We supply a large toy retailer that reopens the price every year. Its customers are beginners, mostly teenagers, who want to film themselves from the air indoors or on a calm, dry day. They carry the toy in a school bag, unfold it, fly it for a few minutes and charge it from a phone supply. They land hard and fly into furniture.

We need a foldable camera quadcopter. It sends pictures to a phone from a forward view, which the user can tilt by hand, and from a fixed downward view. It must notice obstacles in front, behind and on both sides. One control on the craft must stop all rotors, even if the software has hung. The battery must come out without tools, so that a spare can go in.

| Need | Target or limit |
|---|---|
| Volume | 100,000 a year |
| Ex-works price, battery included | 14 US dollars at most |
| Folded size, propellers fitted | 225 × 100 × 80 mm at most |
| Flying mass | 175 g at most |
| Supply | 3.7 V nominal |
| Power in hover | 23 W |
| Flight time | 0.11 h (6.6 min) |
| Full thrust, battery half full | at least 1.3 times the weight |
| Landing | 7.5 N upward on any foot, no damage |
| Folding effort at an arm's end | 2 N at most |
| Forward view | level to straight down |
| Charging | 5 V through a Micro-USB B plug, the cable already in our boxes |

The designer's answer:

**Fitting four rotors into a school bag**

I start with 145 g as my mass budget. That is 1.42 N, or 0.36 N a rotor in hover. Hover power rises as the disc shrinks, so I want large rotors: 115 mm across, the ideal power is about 1.3 W each. At 80 mm it would be 1.9 W, and 23 W leaves no room for that. The rotor centres stand 154 mm apart lengthwise and 190 mm across.

The arms are then 81 and 82 mm long, but their hinges are only 74 mm apart along the body. If all four fold at one level, a 21 mm gear pod has to lie beside the next arm's 12 mm bar. That adds about 16 mm a side and makes the package some 120 mm wide. So I stack them. The rear arms' undersides stand 9 mm above the ground and the front ones' 32 mm. Folded, the rear propeller's screws reach 31.7 mm, just below the front arms' level. The package is about 89 mm wide. The price is an order of folding: rear arms first, with the outer blade swung aside to pass the front leg.

A rigid propeller could lie along its arm too, but it would take every knock against furniture in full. So each blade swings on its own pin and gives way. Laid along the arms, the blades make the package about 202 mm long. Spinning pulls them straight.

**Lifting it with cheap motors**

Brushless motors need four speed controllers, which the price doesn't allow. I take brushed coreless motors, 8.5 × 20 mm, 17,000 rpm a volt and 0.32 ohm. They give 0.56 mN m an ampere. A rotor needs about 4.2 mN m at 6,750 rpm in hover. Driven directly, that is 7.5 A and 18 W of heat in each winding. An 8-tooth pinion on a 38-tooth gear, 4.75 to 1, brings it down to 2 A: 2 × 0.56 × 4.75 = 5.3 mN m, which leaves a fifth for losses. At 3 A it gives 8 mN m against the 6.3 needed at 8,300 rpm. Thrust goes with speed squared, so (8,300/6,750)² gives 1.5 times the weight.

A motor standing under its rotor makes a pod of about 25 mm, more than the 23 mm step between the arms, unless the can hangs down and takes the landings. I lay it in the arm, which is long enough anyway, and the pod stays 15 mm high. The drive then has to turn a corner. A crown gear does this with a plain spur pinion, whose endwise position hardly matters; a bevel pair would need setting. The pinion is moulded acetal, the crown nylon, greased. The rotor shaft is 2.5 mm stainless wire, headed and knurled, in two sintered bronze bushes. Ball bearings would be eight dearer parts a craft for loads of about a newton.

Each arm is two ABS mouldings, split near the underside, so that shaft, gear and motor are laid in and closed with three screws. Holes above the motor and slots below it let the rotor's wash through. The blades are polypropylene, which bends in a crash; hub and cap are polycarbonate.

**Hinges that also close the body**

Separate hinge pins would mean four more parts and a fiddly assembly. Instead the seam between chassis and canopy steps up along the body, at 20 mm over the rear arms and 41.5 mm over the front ones. Every arm window is open at the top until the canopy closes it. An arm drops onto a 4.4 mm post on the chassis, a 4 mm journal on the canopy enters it from above, and one screw from below runs through the post into the journal.

The landing load of 7.5 N acts 85 mm from the front hinge. Where the arm leaves the barrel that is still about 590 N mm on a channel 11.5 wide and 7 high. With 1 mm walls I get about 26 MPa before any stress raiser, too near ABS's yield of about 40. Side walls of about 1.8 mm bring it to 16 MPa; at the corners I estimate 23 MPa.

To hold the arm open I could clamp it with a friction washer, but that wears loose and gives no click. I cut a tongue free from the barrel's own wall. With the arm open, its round nose lies behind the steep flank of a cam on the chassis; folded, it rests on a second cam's ramp. The ramps rise at only 9°, so the tongue doesn't jam tip first. The window's edges are the hard stops.

**Cameras, obstacles and the stop button**

A servo for the camera would cost money and mass for something the user sets once. The head hangs between two cheeks of the belly cover, and a squeezed O-ring on each side gives the friction. A bought Wi-Fi module in the belly serves this camera and the downward one.

Four infrared emitters look out of a pod on the roof, and one receiver sits under its top. Four separate sensors would do the same for more. The pod's board plugs into the flight board as the canopy goes on, so no lead crosses that joint.

The power button works a latch that doesn't depend on the controller. With it off, pull-downs hold the four motor switches open.

**Supply and leads**

At hover each motor sees 32,000/17,000 + 2 × 0.32 = 2.5 V, so the four take 20 W; electronics and wiring bring it to about 23 W, or 6.2 A. For 0.11 h that is 0.68 Ah, three quarters of a 900 mAh cell. Full throttle draws about 12.4 A, so the pack plugs in through bought 15 A blade contacts, not through a small signal plug. The pack slides into a tunnel in the tail and carries its own charger and Micro-USB socket, so a spare can charge alone.

Two leads run from each motor through the hollow arm, out of a slot in the barrel's roof and to a plug on the flight board. Folding a front arm carries that slot away from its plug, so those leads have a loop under the canopy. The lamps' plug has four poles and the video module's five, so they can't be swapped.

**Making and building it**

At 100,000 a year every shell is injection moulded, mostly in ABS with 1.0 to 1.2 mm walls. Posts, journals and bosses all point along the mould's opening; only the chassis's battery tunnel and the belly's cheek bores need slides. The arms are handed, which costs extra moulds but no extra parts. On the three boards, small parts are placed by machine and leaded ones by hand.

The arms are built first, then belly and camera go onto the chassis. The flight board follows, then arms, lamps, plugs and button. The canopy goes on with its sensor pod, six screws close it from below, and the battery slides in last. The same six screws open it for service. The battery is welded shut and is replaced whole.

**Check**

The model below doesn't have the propeller guards yet. I won't release it until they are in and the buyer has answered on hover power and hard landings.

- Folded size: met, about 202 × 89 × 70 mm with the blades along the arms and the guards off.
- Mass: to be weighed with the guards on. I budgeted 145 g; my tally of the parts comes nearer 156 g, and to 167 g at most with guards, still under 175.
- Supply: met, one 3.7 V cell.
- Hover power: missed by calculation, about 26 W at 156 g and 28 W at 167 g. Only at 145 g would it be 23 W. I ask the buyer whether 28 W will do if the flight time holds.
- Flight time: to be tested; the cell has a quarter in reserve at 145 g, but under a tenth at 167 g, where 28 × 0.11/3.7 = 0.83 Ah.
- Thrust: 1.5 times the weight by calculation, 1.4 at 156 g and just 1.3 at 167 g; to be tested. With the battery half full it isn't shown yet: each motor needs 39,400/17,000 + 3 × 0.32 = 3.28 V, and the cell gives about 3.8 − 12.4 × 0.03 = 3.43 V. I have to add up what contacts, leads and switches lose; if it is more than 0.15 V, they need thicker copper or switches of lower resistance. Full throttle puts 2.9 W into each winding and is for seconds only.
- Landing: to be tested. A fall of a metre onto one leg can still break an arm. That stays open: I ask the buyer whether it counts as a hard landing, and if so the arm's root must become stronger.
- Folding effort: I estimate 1 N; to be tested.
- Forward view: met, 0 to 90° between hard stops.
- Charging: met, but only with the pack out of the craft, since the body covers its socket. At 0.28 A it takes more than three hours.
- Obstacle sensing: all four sides covered; distance and false alarms to be tested with the guards on. The front pair's rims pass close under the side beams and must be matt black, or the craft may take them for obstacles.
- Stop button: by its circuit it works without the controller; to be tested.
- Tool-free battery: met, one finger frees its latch.
- Guarding the propellers: missed. The rings' shape, clip and stiffness have to be worked out first, as I say below.
- Volume: the processes suit 100,000 a year, but the capacity isn't proved. Moulding and assembly times, with 45 screws a craft, are still to be worked out.
- Price: not costed, so the 14 dollars remain open until parts, moulds, labour and guards are priced, which I must do before release. Brushed motors, plain bushes, the hand-tilted camera and the pinless hinges serve it.

The hinge worries me most. Its 0.1 mm of end play already lets a pod rock by nearly 1 mm, and the outer blade's tip by about 1.5 mm. The tongue bends 0.45 mm over about 7 mm, roughly 2 % strain at its root, close to what ABS bears, and it stays slightly loaded for life. I want the first mouldings cycled before the other moulds are released. So far only the swinging blades soften a touch. For beginners indoors that isn't enough: each rotor must get a guard ring that clips to its arm and comes off for the bag. From below a closed ring meets the arm, so it has to go on from above, with the propeller laid along the arm. The blades then reach 9 mm to each side and the pod about 10 mm, so spokes that end at the pod's sides pass the blades. I still have to work out a clip that holds in a crash but comes off by hand, and a rim some 380 mm round that stays clear of the blades when it is hit, all at under 3 g a guard. The four may weigh 11 g at most, since the thrust allows 1.5 × 145/1.3 = 167 g in all, and they add to the price.

design.py (build123d, millimetres) builds the pieces and their assembly, and ends with product, the parts list, where each made piece names the folder of its shop programs. Its other words: bodies: what moves as one, the first standing still; joins: how the copies of a body hold; joints: a tree, each at 0 in the pose drawn; stops: copies that meet at the end of a range; couples: gears, screws, belts and cables; followers: pushed along until they touch; cables: drawn only; order: each copy with the way it comes from, and how far; show: about six seconds of the product at work; limbs: a latch, tab or flap that bends as part of its piece; yearly: how many are made in a year; spec: the ratings, loads, sizes and flows of such a product; drives: what moves each axis; balances: it walks, flies, swims or balances. Part 1 of 3:

FILE: design.py
"""Folding camera quadcopter with geared brushed drives and an infrared obstacle pod. +X is the nose, +Y its left."""

import math
from functools import cache

from build123d import *


# ---------------------------------------------------------------- general
WALL = 1.2  # body shells
THIN = 1.0  # arms, pod and battery
RIB, WEB = 1.1, 1.0  # ribs; those behind a face that shows
SIDE_DRAFT = 0.7
DRAFT = 1.5
BOSS_DRAFT = 0.6
SHUT_DRAFT = 3  # edges of windows, where one half of the mould shuts on the other
COVE, THIN_COVE = WALL / 2, THIN / 2  # radius of inside corners
SMALL, LARGE = 1.4, 1.7  # tapping screws
PILOT = {SMALL: 1.1, LARGE: 1.35}
CLEAR = {SMALL: 1.6, LARGE: 1.9}
HEAD = {SMALL: (2.7, 1.16), LARGE: (3.2, 1.41)}
SINK = {SMALL: 3.0, LARGE: 3.6}
BOSS = {SMALL: 3.3, LARGE: 3.8}
CUP = {SMALL: 5.0, LARGE: 5.8}
LEAD_IN = 0.3
SIDES = (1, -1)

# ---------------------------------------------------------------- axes
ROTOR_X, ROTOR_Y = 77, 95
# heading: of the open left arm; base: its underside; root: how far the root lies above that; ramps: where the section steps down to the root
ARMS = {
    "front": dict(way=1, length=81, heading=62, fold=111, base=32, root=2.2, top_ramp=(19.5, 22), low_ramp=(18.5, 21)),
    "rear": dict(way=-1, length=82, heading=120.5, fold=115, base=9, root=3.8, top_ramp=(19, 24.5), low_ramp=(22.5, 27)),
}
# end, side (1 left), turning (1 anticlockwise from above), hub's angle, swing of its two blades
ROTORS = {
    "right front": ("front", -1, 1, 40, (-19, -2)),
    "left front": ("front", 1, -1, -2, (-2, 8)),
    "right rear": ("rear", -1, -1, -10, (-39, -28)),
    "left rear": ("rear", 1, 1, 24, (-8, -4)),
}
TILT_X, TILT_Z = 70, 18.5
TILT_RANGE = (0, 90)

# ---------------------------------------------------------------- canopy
RIM_Z, STEP_Z, SKIRT_Z = 41.5, 32.5, 20
RIM = [(-70, SKIRT_Z), (-12, SKIRT_Z), (-8.5, STEP_Z), (7.5, STEP_Z), (8.3, RIM_Z), (90, RIM_Z)]  # the seam of canopy and chassis
# x, half width, top, shoulder radius
HULL = [(-54, 19.4, 49, 4), (-42, 19.4, 50, 4), (-21, 19.4, 51.4, 4), (-3, 19.4, 52.1, 4), (8, 19.4, 51.9, 4), (15, 20, 51.5, 4), (22, 22.2, 51.1, 4.4),
        (28, 25.7, 50.6, 5), (36, 28.8, 50, 6), (45, 30.1, 49.4, 7), (54, 30.5, 49.1, 7.2), (66, 30.5, 49.1, 7.2)]
CROWN = 0.25
# the flute along each shoulder: x, then y and z of its upper and of its lower edge
FLUTE = [(-56, 13.3, 48.7, 19.4, 44.3), (-36, 13.5, 50.2, 19.4, 45.7), (-18, 13.6, 51.2, 19.4, 46.4), (0, 13.8, 51.8, 19.4, 46.5), (11, 13.8, 51.5, 19.7, 46),
         (19, 14, 51, 21.2, 45.3), (27, 14.3, 50.4, 25, 44.5), (37, 15, 49.7, 28.5, 44.5), (43, 16.5, 49.4, 29, 45), (47, 19, 49.3, 29, 46.2), (50, 22, 49.6, 29, 47.6), (54, 25, 51.5, 30, 50.5)]
FLUTE_R = 17
GILLS = [(-35.8, -31.2), (-30, -24.8), (-23.6, -18.4)]  # from x to x, at their lower ends
GILL_Y, GILL_SLANT, GILL_DEPTH = (14.7, 18.3), 2, 0.45
TAIL_PLAN = [(-49.4, 14), (-36, 20.6), (-10, 36), (80, 36)]  # at the ledge
TAIL_LEAN = 7
MOUTH_GUSSET, MOUTH_R = [(-48.7, 11), (-44.4, 15.7), (-48.7, 13.7)], 0.8  # inside each corner over the battery's mouth; that corner's radius
HULL_SIDE = [(-60, 5), (66, 5), (66, 34.5), (49, 54), (-35, 54), (-43.5, 49.4), (-46, 47.6), (-60, 30)]  # its front slope is the seam across the nose
SKIRT_PLAN = [(-50.2, 16.3), (-36.7, 31.5), (-24.5, 31.5), (-14.5, 15.5)]
SKIRT_LEVELS = [(26.3, 0.12), (29.4, 1.9), (30.6, 3.6)]  # z, how far drawn in
SKIRT_BLEND = 1.5
DIMPLE_AT, DIMPLE = (-30.5, 26.2), (10, 2.2, 0.35)
TUBE_Y, TUBE_R, TUBE_X, TUBE_BLEND = 23.2, 7, (51.5, 73.3), 1
DECK_SIDE = [(50.5, 30), (63.2, 30), (62.7, 44), (61.8, 45.9), (60, 47.2), (57, 48), (50.5, 48.3)]
LENS_D, LENS_FLANGE, LENS_FLAT, LUG_R = 9.4, 11.2, 5.1, 4.4
BUTTON_X, BUTTON_D, BUTTON_TOP, BUTTON_SEAT = -4.7, 10.6, 52.3, 49.5
BUTTON_PLAY = 0.5  # over its flange, so that closing the canopy never presses the switch
PLINTH_PLAN, PLINTH_Z = [(7.5, 5.8), (35, 5.8)], 53  # under the sensor pod
NOSE_SCREW, NOSE_POST_Z = (51.5, 23), 39
TIES = [(-37.6, 45), (41.2, 45.3)]  # a rib across the roof at each pair of hinges: x, lower edge

# ---------------------------------------------------------------- chassis and belly
TUB_PLAN = [(-49.3, 17.5), (-37.2, 31.5), (-24.6, 31.5), (-17.2, 19.5), (50, 19.5), (62, 14.8)]  # at the front rim
BELLY_SEAM = [(-3.6, 16.3), (38, 16.3), (40, TILT_Z), (90, TILT_Z)]
STERN_X = -4.2  # where the deep rear part begins
KEEL_PLAN, KEEL_Z, KEEL_DRAFT = [(-48.2, 15.6), (-44.5, 18.7), (-4.8, 18.7)], 8.7, 8
SHOULDER_PLAN, SHOULDER_DRAFT = [(20, 16.5), (34, 29.6), (45, 30.5), (55, 30.5), (57, 15)], 3
WINDOW_X = 23  # rear edge of a front arm's window
KEEL_VENTS = dict(x=(-29.5, -22, -14.5), y=(-10.8, 10.8), size=(6, 1.3))
BELLY_PLAN, BELLY_DRAFT = [(-3, 18.6), (50, 18.6), (61.7, 14.2)], 3
BELLY_SIDE = [(-10, 7), (-1.5, 6), (48, 6), (66, 12.5), (66, 30), (-10, 30)]
BELLY_Z = 6
BELLY_SCREWS = [(2.2, 13.2, 9.8), (54.5, 10.2, 12.6)]  # x, y, top of the cup
BELLY_VENTS = dict(x=(10, 17, 24), y=(-14, -11, -5, -2.5, 0, 2.5, 5, 11, 14), size=(5, 1.2))
CHEEK_Y, CHEEK_T, CHEEK_R = 11.7, 2.1, 7
THRUST_Y = CHEEK_Y - 0.1  # the camera head's collars
VIDEO_AT, VIDEO_SIZE, VIDEO_SCREWS = (20, 0, 10.5), (28, 20, 1), [(8.5, 7.8), (31.5, -7.8)]
DOWN_X, DOWN_Z = 41, 9.2  # the downward camera
HATCH_AT, HATCH = (33, 0), (7, 12)  # the video plug passes through

# ---------------------------------------------------------------- arm hinge
BARREL_R, ROOT_H, END_PLAY = 6, 7, 0.3
POST_D, POST_H, POST_LAND, JOURNAL_D, SLEEVE_D = 4.4, 5, 2.8, 4, 6.9  # the chassis's post holds the arm while the canopy's journal is put in above it
HINGE_PLAY, THRUST_PLAY = 0.1, 0.05  # on the diameter; under and over the sleeve
JOURNAL_WEBS = {"front": ((0, 9), (60, 7), (-58, 11.3), (180, 3.3)), "rear": ((0, 10), (55, 10), (-55, 10), (180, 3.3))}  # angle from the open arm, reach
THRUST_R = 6  # toward the open arm the faces under and over the root reach so far, which keeps it from rocking
# The detent. Angles are from the arm's direction. A tapering tongue of the barrel's wall has a round nose, which a cam presses in at each end of the travel:
# open, the nose lies behind a cam's steep flank; folded, on a cam's long ramp. Tip first, the tongue only ever climbs such a ramp, which is too shallow to jam.
TONGUE, TONGUE_T, SLIT_END, LEAD_SLOT = (106, 186), (1.5, 1.35, 1.0), 202, (225, 250)  # root and tip; thickness at root, middle and tip; the first lead and the slot's end
NOSE_AT, NOSE_R, NOSE_TIP, NOSE_H = 179, 0.6, 6.7, 6.4
CAMS = {"open": (177, 6.25, 28), "folded": (193, 6.35, 18)}  # angle of the flank when the arm stands there, radius of the crest, angle of the ramp's length; the nose stays pressed in by 0.2 open, 0.1 folded
CAM_RAMP, CAM_EDGE, CAM_BACK, CAM_H = 9, 0.35, 8.1, 6.5
DETENT_BEND = 7.5

# ---------------------------------------------------------------- arms, from the hinge's axis and the arm's underside
ARM_HALF, ARM_H, ARM_EDGE, SKEW = 5.9, 13.5, 0.7, 0.5
POD_R, POD_H, POD_SEAM, POD_DRAFT = 10.5, 15, 2.4, 3
POD_HOLES = (6, 2.2)  # radius, size
BAND_R, BAND_ANGLE, BAND_H = 11.4, 64, 6  # the ledge round the pod's outer side
LUGS, NUB = [(0, 9.5, 2.3, 11.5), (50, 9.9, 1.1, 10), (-50, 9.9, 1.1, 10)], (8, 11.6, 0.7, 5)  # angle, at, radius, height
VENTS, VENT_Y, VENT = (14.5, 20.3, 26), 2.4, (2.8, 1.7)  # from the rotor
COVER_X, ROOT_SCREW, MID_SCREW, MID_CUP = 8.5, 13.5, 42, 7.4
ROOT_WALL, ROOT_RUN = 1.9, (3.5, 23.5, 29.5)  # the side walls are thicker where the arm is low: from x, to x, run out at x
POD_SCREW, POD_NOTCH = 10.4, 3.6  # in the middle lug, from the rotor; the recess for its head
CRADLES = (12.2, 27.6)  # in arm and cover, from the rotor
COVER_VENTS = [(22.3, 8.4), (33.6, 3.6)]  # from the rotor, length: three slots each, where the rotor's wash leaves under and behind the motor
MOTOR_PAD_AT, MOTOR_PAD = 15.5, (4, 4, 1.5)  # keeps the motor up in the arm's cradles, and from turning
LEG_AT, LEG_TOP, LEG_TIP = 4.2, (8, 10.4), (5, 6.2)
FOOT_AT, FOOT_TOP, FOOT_TIP = -3.5, (8, 9), (5.6, 6.4)
APRON_ANGLES, APRON_H = (14, 36), 2.5
SPIGOT_H = 3

# ---------------------------------------------------------------- rotor drive
MOTOR_D, MOTOR_L, MOTOR_FACE, MOTOR_Z, MOTOR_SHAFT = 8.5, 20, 10, 6.4, (1, 3.5)
MODULE, PINION_TEETH, CROWN_TEETH, SHIFT, BACKLASH, PRESSURE = 0.4, 8, 38, 0.35, 0.14, 20  # acetal on nylon, greased
TIP_PLAY, TIP_CUT = 0.2, 0.06  # the pinion's tips are shortened to leave them a land
RATIO = CROWN_TEETH / PINION_TEETH
PINION_L, PINION_BORE, PINION_AT = 2.6, 0.96, 9.1
CROWN_FACE = [(7.2, 0.1), (7.55, 0), (7.95, 0), (8.3, 0.08)]  # radius, and how far the tooth's tip is relieved there
CROWN_RIM, CROWN_WEB, CROWN_HUB, CROWN_BORE = 8.4, 1.0, 4.6, 2.44
CROWN_HOLES = (4.7, 2.6)  # radius, size
BUSH_D, BUSH_L, BUSH_BORE, BUSH_SEAT = 5.5, 2, 2.55, 5.47
BUSH_FLUTES = (6, 1, 0.15)  # they key the bush in its seat: count, size, depth
BUSH_Z = (THIN, POD_H - THIN - BUSH_L)
FLOAT = (0.02, 0.1)  # under the shaft's collar and over the crown. At rest the collar lies on the lower bush with the backlash open; lift only opens it further
SHAFT_D, SHAFT_FOOT, COLLAR = 2.5, 1.3, (3.8, 0.6)
NECK_AF, HUB_AF = 2.15, 2.18  # the neck's hexagon drives the hub, and passes through the upper bush
HUB_THREAD, THREAD_DEPTH, TAP_DRILL = (SMALL, 0.3), 3.6, (1.1, 4.4)  # M1.4, for the screw in the middle of the propeller

# ---------------------------------------------------------------- propeller, from the pod's top
PIVOT_R, PIN_D, HUB_W, HUB_BOSS = 6.8, 3.4, 7.8, 4.6
HUB_Z, PLATE_Z, EYE_Z, CAP_Z, CAP_TOP = 0.4, (1.9, 3), (3.12, 5.3), (5.45, 6.55), 7.6
EYE_D, EYE_BORE = 7.4, 3.65
# x from the pivot, leading edge, trailing edge, pitch, thickness
BLADE = [(2, 2.8, -2.6, 0, 1.9), (4.5, 3.8, -2.9, 0, 1.9), (7, 5.1, -4.4, 12, 1.7), (10, 5.9, -7.6, 19, 1.3), (14, 6.2, -9.1, 20, 1.2), (25, 6, -7.8, 19, 1.1), (38, 5.3, -5.8, 17, 1), (52, 4.5, -3.9, 15, 0.9)]
BLADE_EDGE, CAMBER = 0.7, 0.04  # the edges are as thin as the mould fills
BLADE_ROOT = (9.5, 4.2)  # the raised tongue that runs from the eye onto the blade: to x, width
BLADE_TIP, TIP_R = [(44, -5.6), (50.9, -3.7), (48.6, 4.3), (40, 6)], (1.3, 3)  # the raked tip and its round corners, from the trailing edge
SWING = (-119, 114)

# ---------------------------------------------------------------- sensor pod
SENSOR_Z = 60.5  # its seam, and the emitters' axes
SENSOR = [(1, 9.8, 65.7, 55.2), (17, 13.2, 67.6, PLINTH_Z), (44, 12.2, 66.2, 54.2)]  # x, half width, top, bottom
SENSOR_X, SENSOR_R, SENSOR_BLEND, EYE_X = (2.8, 42), 3, 0.9, 17.6
COLLAR_D, SLEEVE_END = 6, -0.8
SENSOR_SCREWS, SENSOR_SLOT = (10.8, 31.4), (3.8, 6.4)
WELL = (14.8, 22.2, 3.4)  # shuts the receiver off from the emitters: from x to x, half width
SENSOR_BOARD, SENSOR_BOARD_Z, BOARD_T = [(6, 6), (15, 9.6), (21, 9.6), (38, 8)], 56.6, 1.0
# the pod plugs straight into the flight board by a stacking connector, 2 x 4 poles at 1.27
STACK_X, STACK_PITCH, STACK_PLUG, STACK_SOCKET, STACK_DEPTH = 20.3, 1.27, (3.2, 5.8), (4.6, 7.2, 5), 3
EMITTERS = [(5.6, 0, 180), (37.6, 0, 0), (EYE_X, 10.1, 90), (EYE_X, -10.1, -90)]  # flange's back, direction
LED_D, LED_FLANGE, LED_L, LED_PITCH, LED_BEND = 3, 3.8, 5.2, 2.54, 2.2

# ---------------------------------------------------------------- camera head, from its pivot
CAMERA_R, CAMERA_HALF = 8, 11
CAMERA_WALL = 1.1
CAMERA_SIDE = [(8, -CAMERA_R), (10.6, -2.5), (10.6, 6.5), (7.5, 12.5), (-5, 12.5), (-CAMERA_R, 10)]
CAMERA_LENS_Z, WINDOW_D, WINDOW_FLANGE = 2, 6, 7.8
CAMERA_SCREW, CAMERA_MODULE_X = (-3, 7.4), 2.9
MODULE_BASE, MODULE_LENS = (8, 2.5), (6.4, 3)
TENON = (3.7, 0.8)  # keys each pivot cap to the head: across its flats, length
TRUNNION_D, CHEEK_BORE, PIVOT_CAP, RING_CORD, RING_GAP = 4.5, 4.7, (9, 1.8), 1, 0.75

# ---------------------------------------------------------------- battery
PACK_X, PACK_HALF, PACK_Z, PACK_SEAM = (-50.6, 20.5), 12.5, (18, 30.5), 28
DIRECTOR, WELD_SINK = (0.56, 0.16, 0.3), 0.26  # the ridge that melts in welding: foot, tip, height; the lid is drawn standing on it, and sinks so far
TUNNEL_DRAFT, TUNNEL_PLAY, ROOF_X, RAIL_Y = 0.55, 0.2, (-42.5, 0), 7.8
ROOF_WINDOW = (-23, -9)
LATCH_X, LATCH_HALF, LATCH_Z, LATCH_T, LATCH_BEND = (-48, -24), 6, 14.7, 1.7, 4.5  # the tongue hangs under the pack's floor: tip and root, its underside
LATCH_BUTTON, BUTTON_DROP, LATCH_RIBS = (-45.9, -35.5), 1.6, 11  # heel and toe; how far it hangs below the tongue; length of the ribs at the root
LATCH_STOP = (-48.6, -47.5, 18.5)  # a rib in the lid keeps the finger's force off the cell: from x to x, its foot
CATCH_Z, CATCH_GAP, SCOOP_HALF = 14.2, 0.5, 7.2  # top of the bar that the heel drops behind; the finger scoop in the keel, which lays button and grip bare
GRIP_T = 1.4
CELL, CELL_X = (46, 22, 10), -24.3
CHARGE_BOARD, CHARGE_Z = (-1, 19.1, 10.8), 22.1
CHARGE_PIN_D, CHARGE_LAMP = 2, (11.2, 7.8)
USB_X, USB_Y, USB = 5.5, 8.85, (7.5, 5, 2.5)
SOCKET, FUNNEL = (7, 8, 5), 0.6
CELL_LEADS_X, CELL_LEADS_Y = 1.6, (2.6, -1, -4.4)  # plus, minus, thermistor
CONTACT_Y, CONTACT_Z, CONTACT_W, CONTACT_T, CONTACT_TIP = 2, 25.6, 2.4, 0.5, 14.5
MOUTH_HALF, SILL_Z = 3.4, CONTACT_Z - 1.8  # the notch for the blade socket's mouth; the tray is gated under its sill
HEADER_X, HEADER, HEADER_PLAY, POCKET_Z = 24.5, (5, 9, 22.6), 0.1, 28.5  # the blades' housing: length, width, its foot; it stands in a pocket of the chassis

# ---------------------------------------------------------------- flight board
FLIGHT_X, FLIGHT_HALF, FLIGHT_Z = (-30, 33), 15.5, 36
FLIGHT_SCREWS = [(-26.5, 9), (23.6, 12)]
MOTOR_SOCKETS = {"front": (15.9, 12), "rear": (-19.4, 12)}
MOTOR_PITCH, SIGNAL_PITCH = 2.5, 1.25
CONNECTORS = {MOTOR_PITCH: (5, 3.8, 6, 8.1), SIGNAL_PITCH: (3, 3.2, 4.2, 5.7)}  # JST EH and Molex PicoBlade: length beyond the poles, width, height, height mated
SIGNAL_SOCKETS = {"video": (29.8, -4.8, 5), "lamps": (29.8, 4.8, 4)}  # x, y, poles; the counts differ, so that the leads can't be swapped
AERIAL_AT = (-3.4, -14)
BAROMETER_AT, PAD, PAD_CORNER, PAD_WINDOW = (10.3, 0), (6, 6, 2), 0.8, 3.4
SWITCH, PLUNGER, STROKE, BUTTON_SOCKET = (6, 3.5), (3.4, 7), 0.25, 2.6
LAMP_X = 65.5

UP = (Align.CENTER, Align.CENTER, Align.MIN)
DOWN = (Align.CENTER, Align.CENTER, Align.MAX)
CUT = Mode.SUBTRACT
ABOVE, BELOW, BEHIND = [0, 0, 1], [0, 0, -1], [-1, 0, 0]


# ================================================================ shapes that several pieces use
def slope(angle):
    return math.tan(math.radians(angle))


def polar(r, angle, about=(0, 0)):
    return about[0] + r * math.cos(math.radians(angle)), about[1] + r * math.sin(math.radians(angle))


def both(half):
    """A whole outline from its left half, which runs from tail to nose."""
    return [(x, -y) for x, y in half] + half[::-1]


def oblong(x0, x1, y0, y1):
    return [(x0, y0), (x1, y0), (x1, y1), (x0, y1)]


def drawn_in(outline, by):
    """The outline with every side moved inward."""
    pairs = list(zip(outline, outline[1:] + outline[:1]))
    hand = math.copysign(1, sum(a[0] * b[1] - a[1] * b[0] for a, b in pairs))
    normals = [Vector(a[1] - b[1], b[0] - a[0]).normalized() * hand for a, b in pairs]
    moves = [(m + n) * (by / (1 + m.dot(n))) for m, n in zip(normals[-1:] + normals, normals)]
    return [(x + m.X, y + m.Y) for (x, y), m in zip(outline, moves)]


def faceted(rings):
    """A solid with flat faces through rings of corners."""
    sides = [[a[k - 1], a[k], b[k], b[k - 1]] for a, b in zip(rings, rings[1:]) for k in range(len(a))]
    return Solid(Shell([Face(Wire.make_polygon(corners)) for corners in (rings[0], rings[-1], *sides)])).fix()


def drafted(outline, z0, z1, draft, at=None, inset=0):
    """A prism from z0 to z1 that has the outline at height `at` and narrows upward by the draft, or downward if that is negative."""
    at = z0 if at is None else at
    return faceted([[(x, y, z) for x, y in drawn_in(outline, inset + (z - at) * slope(draft))] for z in (z0, z1)])


def across(side, half=60, skew=0):
    """A prism along Y with this outline in X and Z."""
    return faceted([[(x - skew * y, y, z) for x, z in side] for y in (-half, half)])


def under(line, skew=0, depth=60):
    return across([*line, (line[-1][0], -depth), (line[0][0], -depth)], skew=skew)


def over(line, skew=0):
    return under(line, skew, depth=-120)


def post(at, d, root, tip, draft=BOSS_DRAFT):
    """A round boss, d across at its tip, that thickens toward its root."""
    plane = Plane((at[0], at[1], root), z_dir=(0, 0, tip - root))
    return Solid.make_cone(d / 2 + abs(tip - root) * slope(draft), d / 2, abs(tip - root), plane)


def rod(d, start, end):
    way = Vector(end) - Vector(start)
    return Solid.make_cylinder(d / 2, way.length, Plane(start, z_dir=way))


def pilot(at, screw, mouth, floor):
    """A cored hole for a tapping screw, with its lead-in."""
    way, d = math.copysign(1, floor - mouth), PILOT[screw]
    return post(at, d - abs(floor - mouth) * slope(BOSS_DRAFT), mouth, floor) + post(at, d, mouth - way * 0.05, mouth + way * LEAD_IN, 35)


def rounded(corners, radius):
    face = Face(Wire.make_polygon(corners))
    return face.fillet_2d(radius, face.vertices()).outer_wire()


def inside_corners(builder, longer=0):
    """The edges of that length or more at which the last feature has left two faces meeting in a sharp hollow."""
    new, normals, corners = set(builder.edges(Select.LAST)), {}, ShapeList()
    for face in builder.faces():
        for edge in (edge for edge in face.edges() if edge in new and edge.length >= longer):
            normal = face.normal_at(edge @ 0.5)
            if normal.cross(normals.setdefault(edge, normal)).dot(edge % 0.5) < -0.5:
                corners.append(edge)
    return corners


def blended(block, *ways):
    """The block with its edges rounded, except those of the faces that lie furthest these ways."""
    rims = [edge for way in ways for edge in block.faces().sort_by(Axis((0, 0, 0), way))[-1].edges()]
    return block.fillet(COVE, [edge for edge in block.edges() if edge not in rims])


def evenly(rows, count):
    """Rows at even steps of x, on curves that pass through the given ones without overshooting."""
    rates = [[(v - u) / (b[0] - a[0]) for u, v in zip(a, b)] for a, b in zip(rows, rows[1:])]
    slopes = [rates[0], *([2 * p * q / (p + q) if p * q > 0 else 0 for p, q in zip(a, b)] for a, b in zip(rates, rates[1:])), rates[-1]]
    out = []
    for i in range(count):
        x = rows[0][0] + (rows[-1][0] - rows[0][0]) * i / (count - 1)
        k = max(n for n in range(len(rows) - 1) if rows[n][0] <= x)
        h = rows[k + 1][0] - rows[k][0]
        t = (x - rows[k][0]) / h
        out.append([(1 + 2 * t) * (1 - t) ** 2 * a + t * (1 - t) ** 2 * h * p + t * t * (3 - 2 * t) * b + t * t * (t - 1) * h * q
                    for a, b, p, q in zip(rows[k], rows[k + 1], slopes[k], slopes[k + 1])])
    return out


def mirrored(shape):
    return shape.mirror(Plane.XZ)


def pair(shape):
    return [shape, mirrored(shape)]


def hinge_at(end, side=1):
    arm = ARMS[end]
    x, y = polar(-arm["length"], arm["heading"], (arm["way"] * ROTOR_X, ROTOR_Y))
    return x, side * y


def hinge_floor(end):
    """The face of the chassis under the arm's root."""
    return ARMS[end]["base"] + ARMS[end]["root"] - END_PLAY


# ================================================================ canopy
def bow(x, centre, r, a0, a1):
    """An arc across X, as a curve that lofts lightly."""
    reach = 4 / 3 * r * slope((a1 - a0) / 4)
    first, last = polar(r, a0, centre), polar(r, a1, centre)
    return Edge.make_bezier(*((x, *p) for p in (first, polar(reach, a0 + 90, first), polar(reach, a1 - 90, last), last)))


@cache
def flute(grow):
    rings = []
    for x, y0, z0, y1, z1 in evenly(FLUTE, 30):
        tilt = math.degrees(math.atan2(z1 - z0, y1 - y0))
        centre = polar(math.sqrt(FLUTE_R**2 - math.dist((y0, z0), (y1, z1)) ** 2 / 4), tilt + 90, ((y0 + y1) / 2, (z0 + z1) / 2))
        arc = bow(x, centre, FLUTE_R + grow, tilt - 130, tilt - 50)
        rings.append(Wire([arc, Edge.make_line(arc @ 1, (x, *centre)), Edge.make_line((x, *centre), arc @ 0)]))
    return Solid.make_loft(rings)


def hull(inset):
    rings = []
    for x, half, top, radius in evenly(HULL, 21):
        r, eaves = radius - inset, top - CROWN - radius
        y = half - radius - (eaves - RIM_Z) * slope(SIDE_DRAFT)
        foot = y + r + (eaves - 10) * slope(SIDE_DRAFT)
        left, right = bow(x, (y, eaves), r, SIDE_DRAFT, 88), bow(x, (-y, eaves), r, 92, 180 - SIDE_DRAFT)
        crown = Edge.make_bezier(left @ 1, (x, 0, top + CROWN - inset), right @ 0)
        rings.append(Wire([Edge.make_line((x, foot, 10), left @ 0), left, crown, right, Edge.make_line(right @ 1, (x, -foot, 10)), Edge.make_line((x, -foot, 10), (x, foot, 10))]))
    return Solid.make_loft(rings)


def tubes(inset, way):
    """The two lamp tubes, their ends drafted for the half that lies on that side of the seam."""
    end = [(TUBE_X[1] - inset - way * dz * slope(DRAFT), RIM_Z + dz) for dz in (-10, 10)]
    axis = RIM_Z - way * 0.05
    tube = rod(2 * (TUBE_R - inset), (TUBE_X[0], TUBE_Y, axis), (TUBE_X[1] + 2, TUBE_Y, axis))
    tube &= across([(40, end[0][1]), *end, (40, end[1][1])])
    return pair(tube if inset else tube.fillet(TUBE_BLEND, tube.faces().sort_by(Axis.X)[-1].edges()))


@cache
def canopy_skin(inset):
    """The canopy's outer body, or what lies so far under its surface; it runs on below the seam."""
    ledge = SKIRT_LEVELS[-1][0]
    body = hull(inset) & across(drawn_in(HULL_SIDE, inset))
    upright = drafted(both(TAIL_PLAN), 5, 60, SIDE_DRAFT, ledge, inset)
    body = (body & upright) & drafted(both(TAIL_PLAN), 5, 60, TAIL_LEAN, ledge + 2, inset)
    body -= pair(flute(inset * 1.15))
    levels = [(12, -0.15), *((z - inset * k, by) for (z, by), k in zip(SKIRT_LEVELS, (0.3, 0.9, 1.1)))]
    rings = [[(x, y, z) for x, y in drawn_in(both(SKIRT_PLAN), by + inset)] for z, by in levels]
    body += faceted(rings) if inset else Solid.make_loft([rounded(ring, SKIRT_BLEND) for ring in rings], ruled=True)
    deck = across([(max(x - inset * (x < 52), DECK_SIDE[0][0]), z) for x, z in drawn_in(DECK_SIDE, inset)], TUBE_Y - 1.5)
    return body + [deck + tubes(inset, 1), drafted(both(PLINTH_PLAN), 47, PLINTH_Z - inset, 10, PLINTH_Z, inset)]


def lens_holes():
    return pair(rod(LENS_D, (TUBE_X[1] - 2, TUBE_Y, RIM_Z), (TUBE_X[1] + 2, TUBE_Y, RIM_Z)))


def lens_lugs(way):
    """They stand behind each lens's flange."""
    x = TUBE_X[1] - WALL - 1.3
    z0, z1 = sorted(RIM_Z + way * r for r in (LUG_R, TUBE_R - WALL / 2))
    return pair(drafted(oblong(x - RIB, x, TUBE_Y - 1.2, TUBE_Y + 1.2), z0, z1, -way))


def canopy_notches():
    """The battery's mouth, and the reliefs over the open rear arms."""
    half, _, top = tunnel_at(PACK_X[0], 0.1)
    arm, (x, y) = ARMS["rear"], hinge_at("rear")
    relief = Pos(x, y) * Rot(0, 0, arm["heading"]) * drafted(oblong(3.6, 14, -4, ARM_HALF), SKIRT_Z - 2, SKIRT_Z + 2.5, 5)
    mouth = drafted(oblong(-56, -43, -half, half), SKIRT_Z - 2, top, SHUT_DRAFT, top)
    return [mouth.fillet(MOUTH_R, mouth.edges().filter_by(Axis.X).sort_by(Axis.Z)[-2:]), *pair(relief)]


def make_canopy():
    bosses = [(post(NOSE_SCREW, BOSS[LARGE], 48.2, NOSE_POST_Z) - flute(WALL / 2)) - pilot(NOSE_SCREW, LARGE, NOSE_POST_Z, 46.9)]
    webs = []
    for end, roof, skin in (("front", 47, 43.7), ("rear", 29.5, 29.3)):  # each journal is cored up to the skin
        at, tip, seat = hinge_at(end), hinge_floor(end) + POST_H, hinge_floor(end) + END_PLAY + ROOT_H + THRUST_PLAY
        journal = post(at, JOURNAL_D, roof, seat) + rod(JOURNAL_D, (*at, seat), (*at, tip + LEAD_IN)) + post(at, JOURNAL_D - 2 * LEAD_IN, tip + LEAD_IN, tip, 45)
        bosses.append(journal - flute(WALL / 2) - pilot(at, LARGE, tip, skin))
        for angle, reach in JOURNAL_WEBS[end]:
            web = drafted(oblong(JOURNAL_D / 2 - 0.5, reach, -WEB / 2, WEB / 2), seat - 1, PLINTH_Z, -BOSS_DRAFT, seat) & over([(0, seat), (SLEEVE_D / 2 if angle else THRUST_R, seat), (15, seat + 1)])
            webs.append(Pos(at) * Rot(0, 0, ARMS[end]["heading"] + angle) * web)
    gills = [drafted([(x0 + GILL_SLANT, GILL_Y[0]), (x1 + GILL_SLANT, GILL_Y[0]), (x1, GILL_Y[1]), (x0, GILL_Y[1])], 44, 53, -DRAFT, 48) & flute(GILL_DEPTH) for x0, x1 in GILLS]
    with BuildPart() as canopy:
        add(canopy_skin(0) & over(RIM))
        fillet(inside_corners(canopy, 5).filter_by_position(Axis.Z, DECK_SIDE[-1][1] + 1, PLINTH_Z), COVE)  # the plinth's foot
        add(canopy_skin(WALL), mode=CUT)
        fillet(inside_corners(canopy, 5).filter_by_position(Axis.X, TAIL_PLAN[0][0], TUBE_X[0]), COVE)
        # webs that brace the hinge journals against a landing and hold the arms down
        add([half for web in webs for half in pair(web & canopy_skin(WALL / 2))])
        add([drafted(oblong(x - WEB / 2, x + WEB / 2, -NOSE_SCREW[1], NOSE_SCREW[1]), z, PLINTH_Z, -BOSS_DRAFT) & canopy_skin(WALL / 2) for x, z in TIES])
        fillet(inside_corners(canopy, 4).filter_by_position(Axis.X, 0, TUBE_X[0]), THIN_COVE)
        add(pair(drafted(MOUTH_GUSSET, SKIRT_LEVELS[1][0], 46, -BOSS_DRAFT) & canopy_skin(WALL / 2)))
        add(canopy_notches() + lens_holes(), mode=CUT)
        # hinge journals and nose bosses
        add([half for boss in bosses for half in pair(boss)] + lens_lugs(1))
        # gills in the flutes, a dimple on each rear shoulder
        add([half for gill in gills for half in pair(gill)], mode=CUT)
        with BuildSketch(Plane.XY.offset(SKIRT_LEVELS[-1][0] - DIMPLE[2])):
            with Locations([(DIMPLE_AT[0], s * DIMPLE_AT[1]) for s in SIDES]):
                SlotOverall(*DIMPLE[:2])
        extrude(amount=1, mode=CUT)
        # the button's guide, with its lead-in
        add(post((BUTTON_X, 0), BUTTON_D + 2.8, 51.4, BUTTON_SEAT))
        fillet(inside_corners(canopy), COVE)
        with Locations((BUTTON_X, 0, BUTTON_SEAT)):
            Cylinder(BUTTON_D / 2 + 0.2, 5, align=UP, mode=CUT)
            Cone(BUTTON_D / 2 + 0.6, BUTTON_D / 2 + 0.1, 0.75, align=UP, mode=CUT)
        # the sensor pod's screws and stem
        with BuildSketch(Plane.XY.offset(PLINTH_Z)):
            with Locations([(x, 0) for x in SENSOR_SCREWS]):
                Circle(CLEAR[LARGE] / 2)
            with Locations((STACK_X, 0)):
                RectangleRounded(*(size + 2 * RIB + 0.2 for size in SENSOR_SLOT), 0.6 + RIB)
        extrude(amount=-2, mode=CUT)
    return canopy.part


def make_power_button():
    """From the top of the switch's plunger, over which its hollow stem stands."""
    foot = FLIGHT_Z + BOARD_T + PLUNGER[1]
    top, seat, r, bore = BUTTON_TOP - foot, BUTTON_SEAT - BUTTON_PLAY - foot, BUTTON_D / 2, PLUNGER[0] / 2 + 0.05
    with BuildPart() as button:
        with BuildSketch(Plane.XZ):
            Polygon((0, top - RIB), (bore - 0.5, top - RIB), (bore - 0.4, 0), (bore, 0), (bore, LEAD_IN - BUTTON_SOCKET), (bore + LEAD_IN, -BUTTON_SOCKET), (bore + 0.95, -BUTTON_SOCKET),
                    (bore + 1.05, top - RIB), (r - RIB - 0.1, top - RIB), (r - RIB, seat - RIB), (r + 1.1, seat - RIB), (r + 1.1, seat),
                    (r, seat), (r - 0.05, top - LEAD_IN), (r - 0.35, top), (0, top), align=None)
        revolve(axis=Axis.Z)
    return button.part


# ================================================================ chassis
def tunnel_at(x, grow=0):
    """Half width, floor and roof of the battery tunnel, which widens toward its mouth."""
    more = (PACK_X[1] - x) * slope(TUNNEL_DRAFT) + TUNNEL_PLAY + grow
    return PACK_HALF + more, PACK_Z[0] - more, PACK_Z[1] + more


def tunnel():
    """The room for the battery and, under its rear part, for its latch: what the mould's slide forms."""
    def ring(x, y0, y1, z0, z1):
        return [(x, y, z) for y, z in oblong(y0, y1, z0, z1)]

    mouth, rings = -70, []
    for x in (mouth, PACK_X[1] + TUNNEL_PLAY):
        half, floor, roof = tunnel_at(x)
        rings.append(ring(x, -half, half, floor, roof))
    room = blended(faceted(rings), BEHIND)
    for y0, y1, z in ((-SCOOP_HALF, SCOOP_HALF, CATCH_Z), (RAIL_Y + 0.6, 13.1, KEEL_Z + 1.1), (-13.1, -RAIL_Y - 0.6, KEEL_Z + 1.1)):
        leans = [(x, (x - PACK_X[0]) * slope(TUNNEL_DRAFT)) for x in (mouth, STERN_X - 1.8)]
        room += blended(faceted([ring(x, y0 + lean, y1 - lean, z + lean, 20) for x, lean in leans]), BEHIND, ABOVE)
    return room


def underside(inset):
    rear = hinge_floor("rear") - WALL
    line = [(-70, rear), (STERN_X, rear), *BELLY_SEAM, (90, 60), (-70, 60)]
    return across(drawn_in(line, inset))


@cache
def chassis_skin(inset):
    """The chassis's outer body, or what lies so far under its surface; it runs on above the seam."""
    top, rear = RIM_Z + 3, hinge_floor("rear") - WALL
    body = drafted(both(TUB_PLAN), 5, top, -SIDE_DRAFT, RIM_Z, inset) & underside(inset)
    body += drafted(both(KEEL_PLAN), KEEL_Z + inset, rear + inset + 0.2, -KEEL_DRAFT, rear, inset)
    body += drafted(both(SHOULDER_PLAN), hinge_floor("front") - WALL + inset, top, -SHOULDER_DRAFT, RIM_Z, inset)
    return body + tubes(inset, -1)


def arm_windows():
    """What each root sweeps; the two edges stop the arm open and folded."""
    windows = []
    for end, arm in ARMS.items():
        at, way, half = hinge_at(end), arm["way"], ARM_HALF - arm["root"] * slope(DRAFT) + 0.03
        opened, folded = arm["heading"], arm["heading"] + way * arm["fold"]
        first, last = polar(half, opened - way * 90, at), polar(half, folded + way * 90, at)
        edge = [polar(20, folded, last), last] if end == "rear" else [(WINDOW_X, 34), (WINDOW_X, 17.5), (at[0], 17.5)]
        outline = [first, polar(16, opened, first), polar(22, (opened + folded) / 2, at), *edge]
        floor = hinge_floor(end)
        sweep = [at, *(polar(9, folded - way * angle, at) for angle in (NOSE_AT - 7, NOSE_AT + 25, NOSE_AT + 55))]  # of the detent's nose
        rounds = [post(at, 2 * BARREL_R + 0.5, floor + ROOT_H + 2, floor, DRAFT), post(at, 2 * NOSE_TIP + 0.2, floor + ROOT_H + 2, floor, DRAFT) & drafted(sweep, floor, floor + ROOT_H + 2, -DRAFT)]
        windows += pair(drafted(outline, floor, floor + ROOT_H + 2, -SHUT_DRAFT) + rounds)
    return windows


def scoop():
    """The recess between the battery's rails, and the window in its roof for the latch's button."""
    roof = [(x, CATCH_Z - WALL + (x - PACK_X[0]) * slope(TUNNEL_DRAFT)) for x in (-60, 0)]
    recess = blended(drafted(oblong(-56, STERN_X - 2, 0.1 - SCOOP_HALF, SCOOP_HALF - 0.1), KEEL_Z - 1, CATCH_Z, 1, CATCH_Z) & under(roof), BEHIND, BELOW)
    return recess + drafted(oblong(LATCH_BUTTON[0] - CATCH_GAP, LATCH_BUTTON[1] + 2.5, -LATCH_HALF - 0.7, LATCH_HALF + 0.7), CATCH_Z - 2, CATCH_Z + 1, 1, CATCH_Z)


def roof_openings():
    """Over the battery, for its heat and under the motor sockets' pins; and through the tunnel's end, for the contact blades and the vestiges of the pack's gates."""
    half = tunnel_at(PACK_X[1])[0] - COVE - 0.1
    openings = [drafted(oblong(x0, x1, -half, half), PACK_Z[1] - 1, FLIGHT_Z - 1, -1) for x0, x1 in (ROOF_WINDOW, (ROOF_X[1], PACK_X[1]))]
    return [openings[0], openings[1] + drafted(oblong(PACK_X[1] - 1, HEADER_X, -CONTACT_Y - 1, CONTACT_Y + 1), SILL_Z - 1.5, FLIGHT_Z - 1, -1)]


def header_pocket():
    """Three walls on the tunnel's end, with a lead-in: they locate the blades' housing and take the force of plugging."""
    back, front, half = PACK_X[1] + TUNNEL_PLAY + WALL / 2, HEADER_X + HEADER[0] / 2 + HEADER_PLAY, HEADER[1] / 2 + HEADER_PLAY
    root, room = BELLY_SEAM[0][1] + WALL / 2, oblong(back - 3, front, -half, half)
    walls = drafted(oblong(back, front + RIB, -half - RIB, half + RIB), root, POCKET_Z, BOSS_DRAFT, POCKET_Z)
    return walls - [drafted(room, root - 1, POCKET_Z + 1, -BOSS_DRAFT, HEADER[2]), drafted(room, POCKET_Z - 0.7, POCKET_Z + 0.1, -30)]


def cam(end, which, root):
    """One of the left hinge's two cams, from that height up."""
    arm, at, floor = ARMS[end], hinge_at(end), hinge_floor(end)
    flank, crest, length = CAMS[which]
    start, rings = arm["heading"] + arm["way"] * (arm["fold"] * (which == "folded") - flank), []
    for z in (root, floor + CAM_H):
        ramp = [(crest * math.exp(slope(CAM_RAMP) * math.radians(length * k / 2)), start + arm["way"] * length * k / 2) for k in range(3)]
        grow = (floor + CAM_H / 2 - z) * slope(BOSS_DRAFT)
        spread = [-arm["way"] * k * math.degrees(grow / crest) for k in (1, 0, -1)]
        face = [(*polar(r - grow, a + more, at), z) for (r, a), more in zip(ramp, spread)]
        back = [(*polar(CAM_BACK + grow, a + more, at), z) for (_, a), more in zip(ramp, spread)]
        outline = Face(Wire([Edge.make_three_point_arc(*face), Edge.make_line(face[2], back[2]), Edge.make_three_point_arc(*back[::-1]), Edge.make_line(back[0], face[0])]))
        rings.append(outline.fillet_2d(CAM_EDGE, outline.vertices()).outer_wire())
    return Solid.make_loft(rings, ruled=True) & chassis_skin(0)


def make_chassis():
    walls = [(x, tunnel_at(x, WALL)[0]) for x in (-48.3, PACK_X[1] + TUNNEL_PLAY + WALL)]
    roof = [(-70, SKIRT_Z - 0.4), (ROOF_X[0] - 0.3, SKIRT_Z - 0.4), *((x, tunnel_at(x, WALL)[2]) for x in (ROOF_X[0], 40))]
    block = drafted(both(walls), 9, FLIGHT_Z - 2, BOSS_DRAFT, PACK_Z[1]) & under(roof) & (underside(WALL / 2) + drafted(oblong(-47.4, STERN_X - 1.2, -17, 17), KEEL_Z + 0.6, 13, 0))
    with BuildPart() as chassis:
        add([chassis_skin(0) & under(RIM), block])
        # hollow, round the block that holds the battery tunnel
        add(chassis_skin(WALL) - block, mode=CUT)
        corners = inside_corners(chassis, 8).filter_by_position(Axis.X, KEEL_PLAN[0][0] + 1, LAMP_X)
        fillet([edge for edge in corners if all(abs(edge.center().Z - hinge_floor(end)) > 0.01 for end in ARMS)], COVE)  # the arms turn on these floors
        add(arm_windows() + lens_holes(), mode=CUT)
        add(lens_lugs(-1))
        # battery tunnel
        add([tunnel(), *roof_openings(), scoop()], mode=CUT)
        add(header_pocket())
        fillet([edge for edge in inside_corners(chassis, 4) if edge.center().Z < HEADER[2] - 1], THIN_COVE)
        with BuildSketch(Plane.XY.offset(KEEL_Z)):
            with Locations([(x, y) for x in KEEL_VENTS["x"] for y in KEEL_VENTS["y"]]):
                SlotOverall(*KEEL_VENTS["size"])
        extrude(amount=2, mode=CUT)
        # hinge posts, their screws' collars and the detents' cams
        for end, arm in ARMS.items():
            (x, y), floor = hinge_at(end), hinge_floor(end)
            collar = Wire(rounded([(*p, floor - WALL + 0.1) for p in oblong(x - 2.9, x + 2.9, 17.9, y + 2.9)], 2.4))
            add(pair(Solid.extrude(Face(collar), (0, 0, -1.5))))
            land, neck, slim = floor + POST_LAND, floor + POST_H - LEAD_IN, POST_D - 2 * (POST_H - LEAD_IN - POST_LAND) * slope(DRAFT)
            add(pair(rod(POST_D, (x, y, floor - 0.5), (x, y, land)) + [post((x, y), slim, land, neck, DRAFT), post((x, y), slim - 2 * LEAD_IN, neck, floor + POST_H, 45)]))
            thrust = post(polar(THRUST_R / 2 - SLEEVE_D / 4, arm["heading"], (x, y)), THRUST_R + SLEEVE_D / 2, floor - 0.1, floor + END_PLAY - THRUST_PLAY, 60)
            add(pair(thrust & chassis_skin(0)))
            # the open cam stands on the bottom, and a rib ties it to the nearest wall
            root = (BELLY_SEAM[0][1] if end == "front" else KEEL_Z) + WALL / 2
            add(pair(cam(end, "open", root)) + pair(cam(end, "folded", floor - 0.5)))
            u, v = polar(CAM_BACK - 0.8, arm["heading"] + arm["way"] * (8 - CAMS["open"][0]), (x, y))
            wall, top = (18.6, floor) if end == "front" else (tunnel_at(u, WALL / 2)[0], floor + CAM_H - 0.5)
            add(pair(drafted(oblong(u - RIB / 2, u + RIB / 2, *sorted((v, wall))), root, top, BOSS_DRAFT, top)))
            with Locations([(x, s * y, floor - WALL) for s in SIDES]):
                Cylinder(SINK[LARGE] / 2, 2, align=DOWN, mode=CUT)
                Cylinder(CLEAR[LARGE] / 2, WALL + POST_H, align=UP, mode=CUT)
        # cups for the nose screws
        add(pair(post(NOSE_SCREW, CUP[LARGE], hinge_floor("front") - WALL / 2, NOSE_POST_Z)))
        fillet(inside_corners(chassis, 4), COVE)
        add(pair(post(NOSE_SCREW, SINK[LARGE], 32, NOSE_POST_Z - WALL)), mode=CUT)
        with Locations([(NOSE_SCREW[0], s * NOSE_SCREW[1], NOSE_POST_Z) for s in SIDES]):
            Cylinder(CLEAR[LARGE] / 2, 2, align=DOWN, mode=CUT)
        # bosses for the flight board, and a post under its switch
        for at, root in zip(FLIGHT_SCREWS, (tunnel_at(FLIGHT_SCREWS[0][0], THIN / 2)[2], BELLY_SEAM[0][1] + WALL / 2)):
            add(pair(post(at, BOSS[SMALL], root, FLIGHT_Z)))
            if at[0] < PACK_X[1]:  # these stand free on the tunnel's roof; the front ones lean on its end
                fillet(inside_corners(chassis), THIN_COVE)
            add(pair(pilot(at, SMALL, FLIGHT_Z, max(root + 0.6, FLIGHT_Z - 4.5))), mode=CUT)
        add(post((BUTTON_X, 0), 1.8, tunnel_at(BUTTON_X, THIN / 2)[2], FLIGHT_Z))
        # bosses for the belly cover and the hatch for its lead
        for (x, y, z), seam in zip(BELLY_SCREWS, (BELLY_SEAM[0][1], TILT_Z)):
            add(pair(post((x, y), BOSS[LARGE], seam + WALL / 2, z)))
            fillet(inside_corners(chassis), COVE)
            add(pair(pilot((x, y), LARGE, z, seam - 0.2)), mode=CUT)
        with BuildSketch(Plane.XY.offset(BELLY_SEAM[0][1] - 1)):
            with Locations(HATCH_AT):
                RectangleRounded(*HATCH, 2)
        extrude(amount=3, mode=CUT)
    return chassis.part


def make_lamp_lens():
    """Axis along Z, from the seat of the lamp's flange."""
    face = TUBE_X[1] - LAMP_X - 0.2
    with BuildPart() as lens:
        with BuildSketch(Plane.XZ):
            Polygon((LED_D / 2 + 0.03, 0), (2.6, 0), (2.7, face - 2.2), (LENS_FLANGE / 2, face - 2.2), (LENS_FLANGE / 2, face - 1.1), (LENS_D / 2 - 0.05, face - 1.1),
                    (LENS_D / 2 - 0.05, face - LEAD_IN), (LENS_D / 2 - 0.35, face), (0, face), (0, face - 1.6), (LED_D / 2 + 0.03, face - 1.6), align=None)
        revolve(axis=Axis.Z)
        # a key whose flat ends face the lugs in the tube
        with BuildSketch(Plane.XY.offset(face - 2.2)):
            Rectangle(2 * LUG_R - 0.2, 4.4)
            Circle(2.4, mode=CUT)
        extrude(amount=-RIB)
        # a flat on the flange, which leaves room for the gate's vestige
        with Locations((0, LENS_FLAT + 1, 0)):
            Box(LENS_FLANGE, 2, face, align=UP, mode=CUT)
    return lens.part


# ================================================================ belly cover and camera
def belly_seam():
    return [(-20, BELLY_SEAM[0][1]), *BELLY_SEAM[1:]]


@cache
def belly_skin(inset):
    ring = [rounded([(x, y, z) for x, y in drawn_in(both(BELLY_PLAN), inset + (TILT_Z - z) * slope(BELLY_DRAFT) * 0.5)], 2.4 - inset) for z in (3, 22)]
    side = [(BELLY_SIDE[0][0], BELLY_Z), *BELLY_SIDE[2:]] if inset else BELLY_SIDE
    return Solid.make_loft(ring, ruled=True) & across(drawn_in(side, inset))


def flex_notch():
    return drafted(oblong(59, 64, -3.5, 3.5), TILT_Z - 3, TILT_Z + 1, -3)


def cheek_bore():
    return rod(CHEEK_BORE, (TILT_X, CHEEK_Y - 0.5, TILT_Z), (TILT_X, 60, TILT_Z))

def make_belly_cover():
    plate = oblong(BELLY_PLAN[-1][0] - 1, TILT_X + CHEEK_R + 2, CHEEK_Y, CHEEK_Y + CHEEK_T)
    plate = drafted(plate, TILT_Z, TILT_Z + 9, SIDE_DRAFT) + drafted(plate, TILT_Z - 9, TILT_Z, -SIDE_DRAFT, TILT_Z)
    outline = rod(2 * CHEEK_R, (TILT_X, 0, TILT_Z), (TILT_X, 20, TILT_Z)) + across(oblong(55, TILT_X, TILT_Z - CHEEK_R + 0.5, TILT_Z))
    floor = BELLY_Z + WALL
    with BuildPart() as belly:
        add(belly_skin(0) & under(belly_seam()))
        add(belly_skin(WALL), mode=CUT)
        fillet(inside_corners(belly), COVE)
        add(flex_notch(), mode=CUT)
        add(pair(plate & outline))
        add(pair(cheek_bore()), mode=CUT)
        # screw cups
        for x, y, z in BELLY_SCREWS:
            add(pair(post((x, y), CUP[LARGE], BELLY_Z, z) & belly_skin(WALL / 2)))
            add(pair(post((x, y), SINK[LARGE], BELLY_Z - 1, z - WALL) + rod(CLEAR[LARGE], (x, y, z - 2), (x, y, z))), mode=CUT)
        # posts for the video module
        for x, y in VIDEO_SCREWS:
            add([post((x, y), BOSS[SMALL], floor - 0.5, VIDEO_AT[2]), post((x, -y), 1.6, floor - 0.5, VIDEO_AT[2])])
            add(pilot((x, y), SMALL, VIDEO_AT[2], floor - 0.25), mode=CUT)
        # seat and guard ring of the downward camera, and vents
        with Locations((DOWN_X, 0, BELLY_Z - 0.6)):
            Cylinder(MODULE_LENS[0] / 2 + 1.2, DOWN_Z - BELLY_Z + 0.6, align=UP)
            Cylinder(MODULE_LENS[0] / 2 + 0.05, 5, align=UP, mode=CUT)
        with BuildSketch(Plane.XY.offset(BELLY_Z)):
            with Locations([(x, y) for x in BELLY_VENTS["x"] for y in BELLY_VENTS["y"]]):
                SlotOverall(*BELLY_VENTS["size"])
        extrude(amount=WALL, mode=CUT)
    return belly.part


def camera_skin(inset):
    """The left half of the head lies on +Z here, its top on -Y; it runs on below the seam."""
    rings = []
    for z, more in ((-1, -0.02), (CAMERA_HALF - inset, 0.2)):
        by = inset + more
        corners = [(x, -y, z) for x, y in drawn_in([*CAMERA_SIDE, (-CAMERA_R, -CAMERA_R)], by)]
        face = Face(Wire.make_polygon(corners))
        heel = min(face.vertices(), key=lambda v: v.X - v.Y)
        face = face.fillet_2d(3 - by, [v for v in face.vertices() if v != heel])
        rings.append(face.fillet_2d(CAMERA_R - by, [min(face.vertices(), key=lambda v: v.X - v.Y)]).outer_wire())
    body = Solid.make_loft(rings, ruled=True)
    return body if inset else body.fillet(1.2, body.faces().sort_by(Axis.Z)[-1].edges())


def camera_openings():
    """For the window and for the flex cable."""
    front = CAMERA_SIDE[1][0]
    return [rod(WINDOW_D, (front - 2, -CAMERA_LENS_Z, 0), (front + 2, -CAMERA_LENS_Z, 0)), drafted([(0, 0), polar(14, 175), (-14, 14), polar(14, 72)], -1, 3, 0) - rod(10, (0, 0, -2), (0, 0, 4))]


def tenon(play):
    depth = TENON[1] + 2 * play
    return rod(TRUNNION_D + 2 * play, (0, 0, 0), (0, 0, -depth)) & drafted(oblong(-5, 5, -TENON[0] / 2 - play, TENON[0] / 2 + play), -depth, 0, 0)


def make_camera_shell(side):
    """side: 1 is the left shell with the boss, -1 the right one with the screw's cup."""
    wall, at = CAMERA_HALF - CAMERA_WALL / 2, (CAMERA_SCREW[0], -CAMERA_SCREW[1])
    x, y, half = CAMERA_MODULE_X, -CAMERA_LENS_Z, MODULE_BASE[0] / 2 + 0.1
    cradle = [(x - RIB, y - half - RIB), (x + 2, y - half - RIB), (x + 2, y - half), (x, y - half), (x, y + half), (x + 2, y + half), (x + 2, y + half + RIB), (x - RIB, y + half + RIB)]
    with BuildPart() as shell:
        add(camera_skin(0) & drafted(oblong(-20, 20, -20, 20), 0, 20, 0))
        add(camera_skin(CAMERA_WALL), mode=CUT)
        fillet(inside_corners(shell), THIN_COVE)
        add(camera_openings(), mode=CUT)
        # thrust collar and boss for the pivot cap
        add([post((0, 0), 7.5, wall, THRUST_Y), post((0, 0), 6.4, wall, 9.3), post((0, 0), BOSS[SMALL] + 0.7, wall, 5.4)])
        add([Pos(0, 0, THRUST_Y) * tenon(0.05), pilot((0, 0), SMALL, THRUST_Y - TENON[1] - 0.1, 6.5)], mode=CUT)
        # the module's cradle
        add([drafted(cradle, 2.2, wall, -BOSS_DRAFT, half), drafted(oblong(x - 0.5, x + 2, y - RIB / 2, y + RIB / 2), half, wall, -BOSS_DRAFT)])
        add(post(at, (BOSS if side > 0 else CUP)[SMALL], wall, 0))
        fillet(inside_corners(shell), THIN_COVE)
        if side > 0:
            add(pilot(at, SMALL, 0, 8), mode=CUT)
        else:
            add([post(at, SINK[SMALL], CAMERA_HALF + 1, CAMERA_WALL), rod(CLEAR[SMALL], (*at, 0), (*at, 2))], mode=CUT)
            mirror(about=Plane.XZ, mode=Mode.REPLACE)
    return shell.part


def make_camera_window():
    with BuildPart() as window:
        Cylinder(WINDOW_FLANGE / 2, 1.0, align=DOWN)
        Cylinder(WINDOW_D / 2 - 0.05, CAMERA_WALL, align=UP)
        chamfer(window.edges().sort_by(Axis.Z)[-1], LEAD_IN)
    return window.part


def make_pivot_cap():
    """From the face that bears on the camera head."""
    shank = CHEEK_Y + CHEEK_T + RING_GAP - THRUST_Y
    with BuildPart() as cap:
        Cylinder(TRUNNION_D / 2, shank, align=UP)
        with Locations((0, 0, shank)):
            Cylinder(PIVOT_CAP[0] / 2, PIVOT_CAP[1], align=UP)
        add(tenon(0))
        chamfer(cap.faces().sort_by(Axis.Z)[0].edges(), 0.2)
        chamfer(cap.faces().sort_by(Axis.Z)[-1].edges(), 0.7)
        with Locations((0, 0, shank + PIVOT_CAP[1])):
            CounterBoreHole(CLEAR[SMALL] / 2, SINK[SMALL] / 2, THIN)
    return cap.part


# ================================================================ arms
def arm_underside(end, lift=0):
    arm = ARMS[end]
    return [(-40, arm["root"] + lift), (arm["low_ramp"][0] + lift / 3, arm["root"] + lift), (arm["low_ramp"][1] + lift / 3, lift), (140, lift)]


def arm_seam(end):
    """Between arm and cover: the barrel belongs to the arm alone, and the cover has a rim round the gear pod."""
    arm = ARMS[end]
    step = arm["length"] - 17
    return [(-40, -5), (COVER_X - 0.3, -5), (COVER_X, arm["root"] + THIN), *arm_underside(end, THIN)[1:3], (step, THIN), (step + 1, POD_SEAM), (140, POD_SEAM)]


def arm_bodies(end, inset):
    """Bar, barrel and gear pod."""
    arm = ARMS[end]
    length, root_top = arm["length"], arm["root"] + ROOT_H
    half = [(-2, ARM_HALF + 2 * slope(DRAFT)), (ARM_H - ARM_EDGE, ARM_HALF - (ARM_H - ARM_EDGE) * slope(DRAFT)), (ARM_H, ARM_HALF - ARM_H * slope(DRAFT) - ARM_EDGE)]
    section = drawn_in(both(half), inset) if not inset else drawn_in(both([half[0], (ARM_H, ARM_HALF - ARM_H * slope(DRAFT))]), inset)
    bar = faceted([[(x, y, z - 2 * (z < 0)) for z, y in section] for x in (0, length)])
    top = [(-40, root_top), (arm["top_ramp"][0], root_top), (arm["top_ramp"][1], ARM_H + 0.01), (140, ARM_H + 2), (140, -20), (-40, -20)]
    barrel = post((0, 0), 2 * (BARREL_R - inset - ROOT_H * slope(SIDE_DRAFT)), -2, root_top - inset, SIDE_DRAFT)
    pod = post((length, 0), 2 * (POD_R - inset - (POD_H - inset) * slope(POD_DRAFT)), -2, POD_H - inset, POD_DRAFT)
    return bar & across(drawn_in(top, inset), skew=SKEW), barrel, pod


@cache
def arm_skin(end, inset):
    """The outer body of an arm that folds clockwise, or what lies so far under its top and sides; it runs on below the underside."""
    length, (bar, barrel, pod) = ARMS[end]["length"], arm_bodies(end, inset)
    body = bar + barrel
    if inset:
        return body + pod
    body += pod.fillet(0.9, pod.faces().sort_by(Axis.Z)[-1].edges())
    body += post((length, 0), 2 * BAND_R, -2, BAND_H, DRAFT) & drafted([(length, 0), *(polar(20, a * BAND_ANGLE / 2, (length, 0)) for a in (-2, -1, 1, 2))], -2, BAND_H + 1, DRAFT)
    return body + [post(polar(at, angle, (length, 0)), 2 * r, -2, height, 1) for angle, at, r, height in LUGS]


def arm_hollow(end):
    """The room inside an arm, between the root's thicker walls, with round corners under its roof."""
    (x0, x1, x2), inner = ROOT_RUN, ARM_HALF - 0.6
    cheek = drafted([(0, inner), (x0, ARM_HALF - ROOT_WALL), (x1, ARM_HALF - ROOT_WALL), (x2, inner - 0.2), (x2, 8), (0, 8)], -1, ARM_H, -BOSS_DRAFT, ARMS[end]["root"])
    bar, barrel, pod = arm_bodies(end, THIN)
    bar -= pair(cheek)
    eaves = [edge for edge in bar.edges() if min(v.Z for v in edge.vertices()) > ROOT_H and edge.bounding_box().size.Y < ARM_HALF and edge.center().X > x0]
    return bar.fillet(THIN_COVE, eaves) + [barrel - pair(cheek), pod.fillet(THIN_COVE, pod.faces().sort_by(Axis.Z)[-1].edges())]


def arm_screws(end):
    """Where each screw stands, and the height of the face between cup and boss."""
    return [((ROOT_SCREW, 0), ARMS[end]["root"] + POD_SEAM), ((MID_SCREW, 0), MID_CUP), ((ARMS[end]["length"] + POD_SCREW, 0), POD_SEAM)]


def sector(r0, r1, a0, a1, z0, z1):
    return Solid.revolve(Face(Wire.make_polygon([(*polar(r, a0), z) for r, z in oblong(r0, r1, z0, z1)])), a1 - a0, Axis.Z)


def fan(a0, a1, z0, z1, draft):
    """What lies between two angles round the hinge."""
    return drafted([(0, 0), *(polar(12, a0 + (a1 - a0) * k / 3) for k in range(4))], z0, z1, draft, (z0 + z1) / 2)


def tongue_slit(end):
    """Frees the tongue's tip."""
    root = ARMS[end]["root"]
    return drafted([polar(4, TONGUE[1] - 1), polar(8, TONGUE[1]), polar(8, SLIT_END - 1), polar(4, SLIT_END + 6)], root - 1, root + ROOT_H + 1, -SHUT_DRAFT, root + NOSE_H)
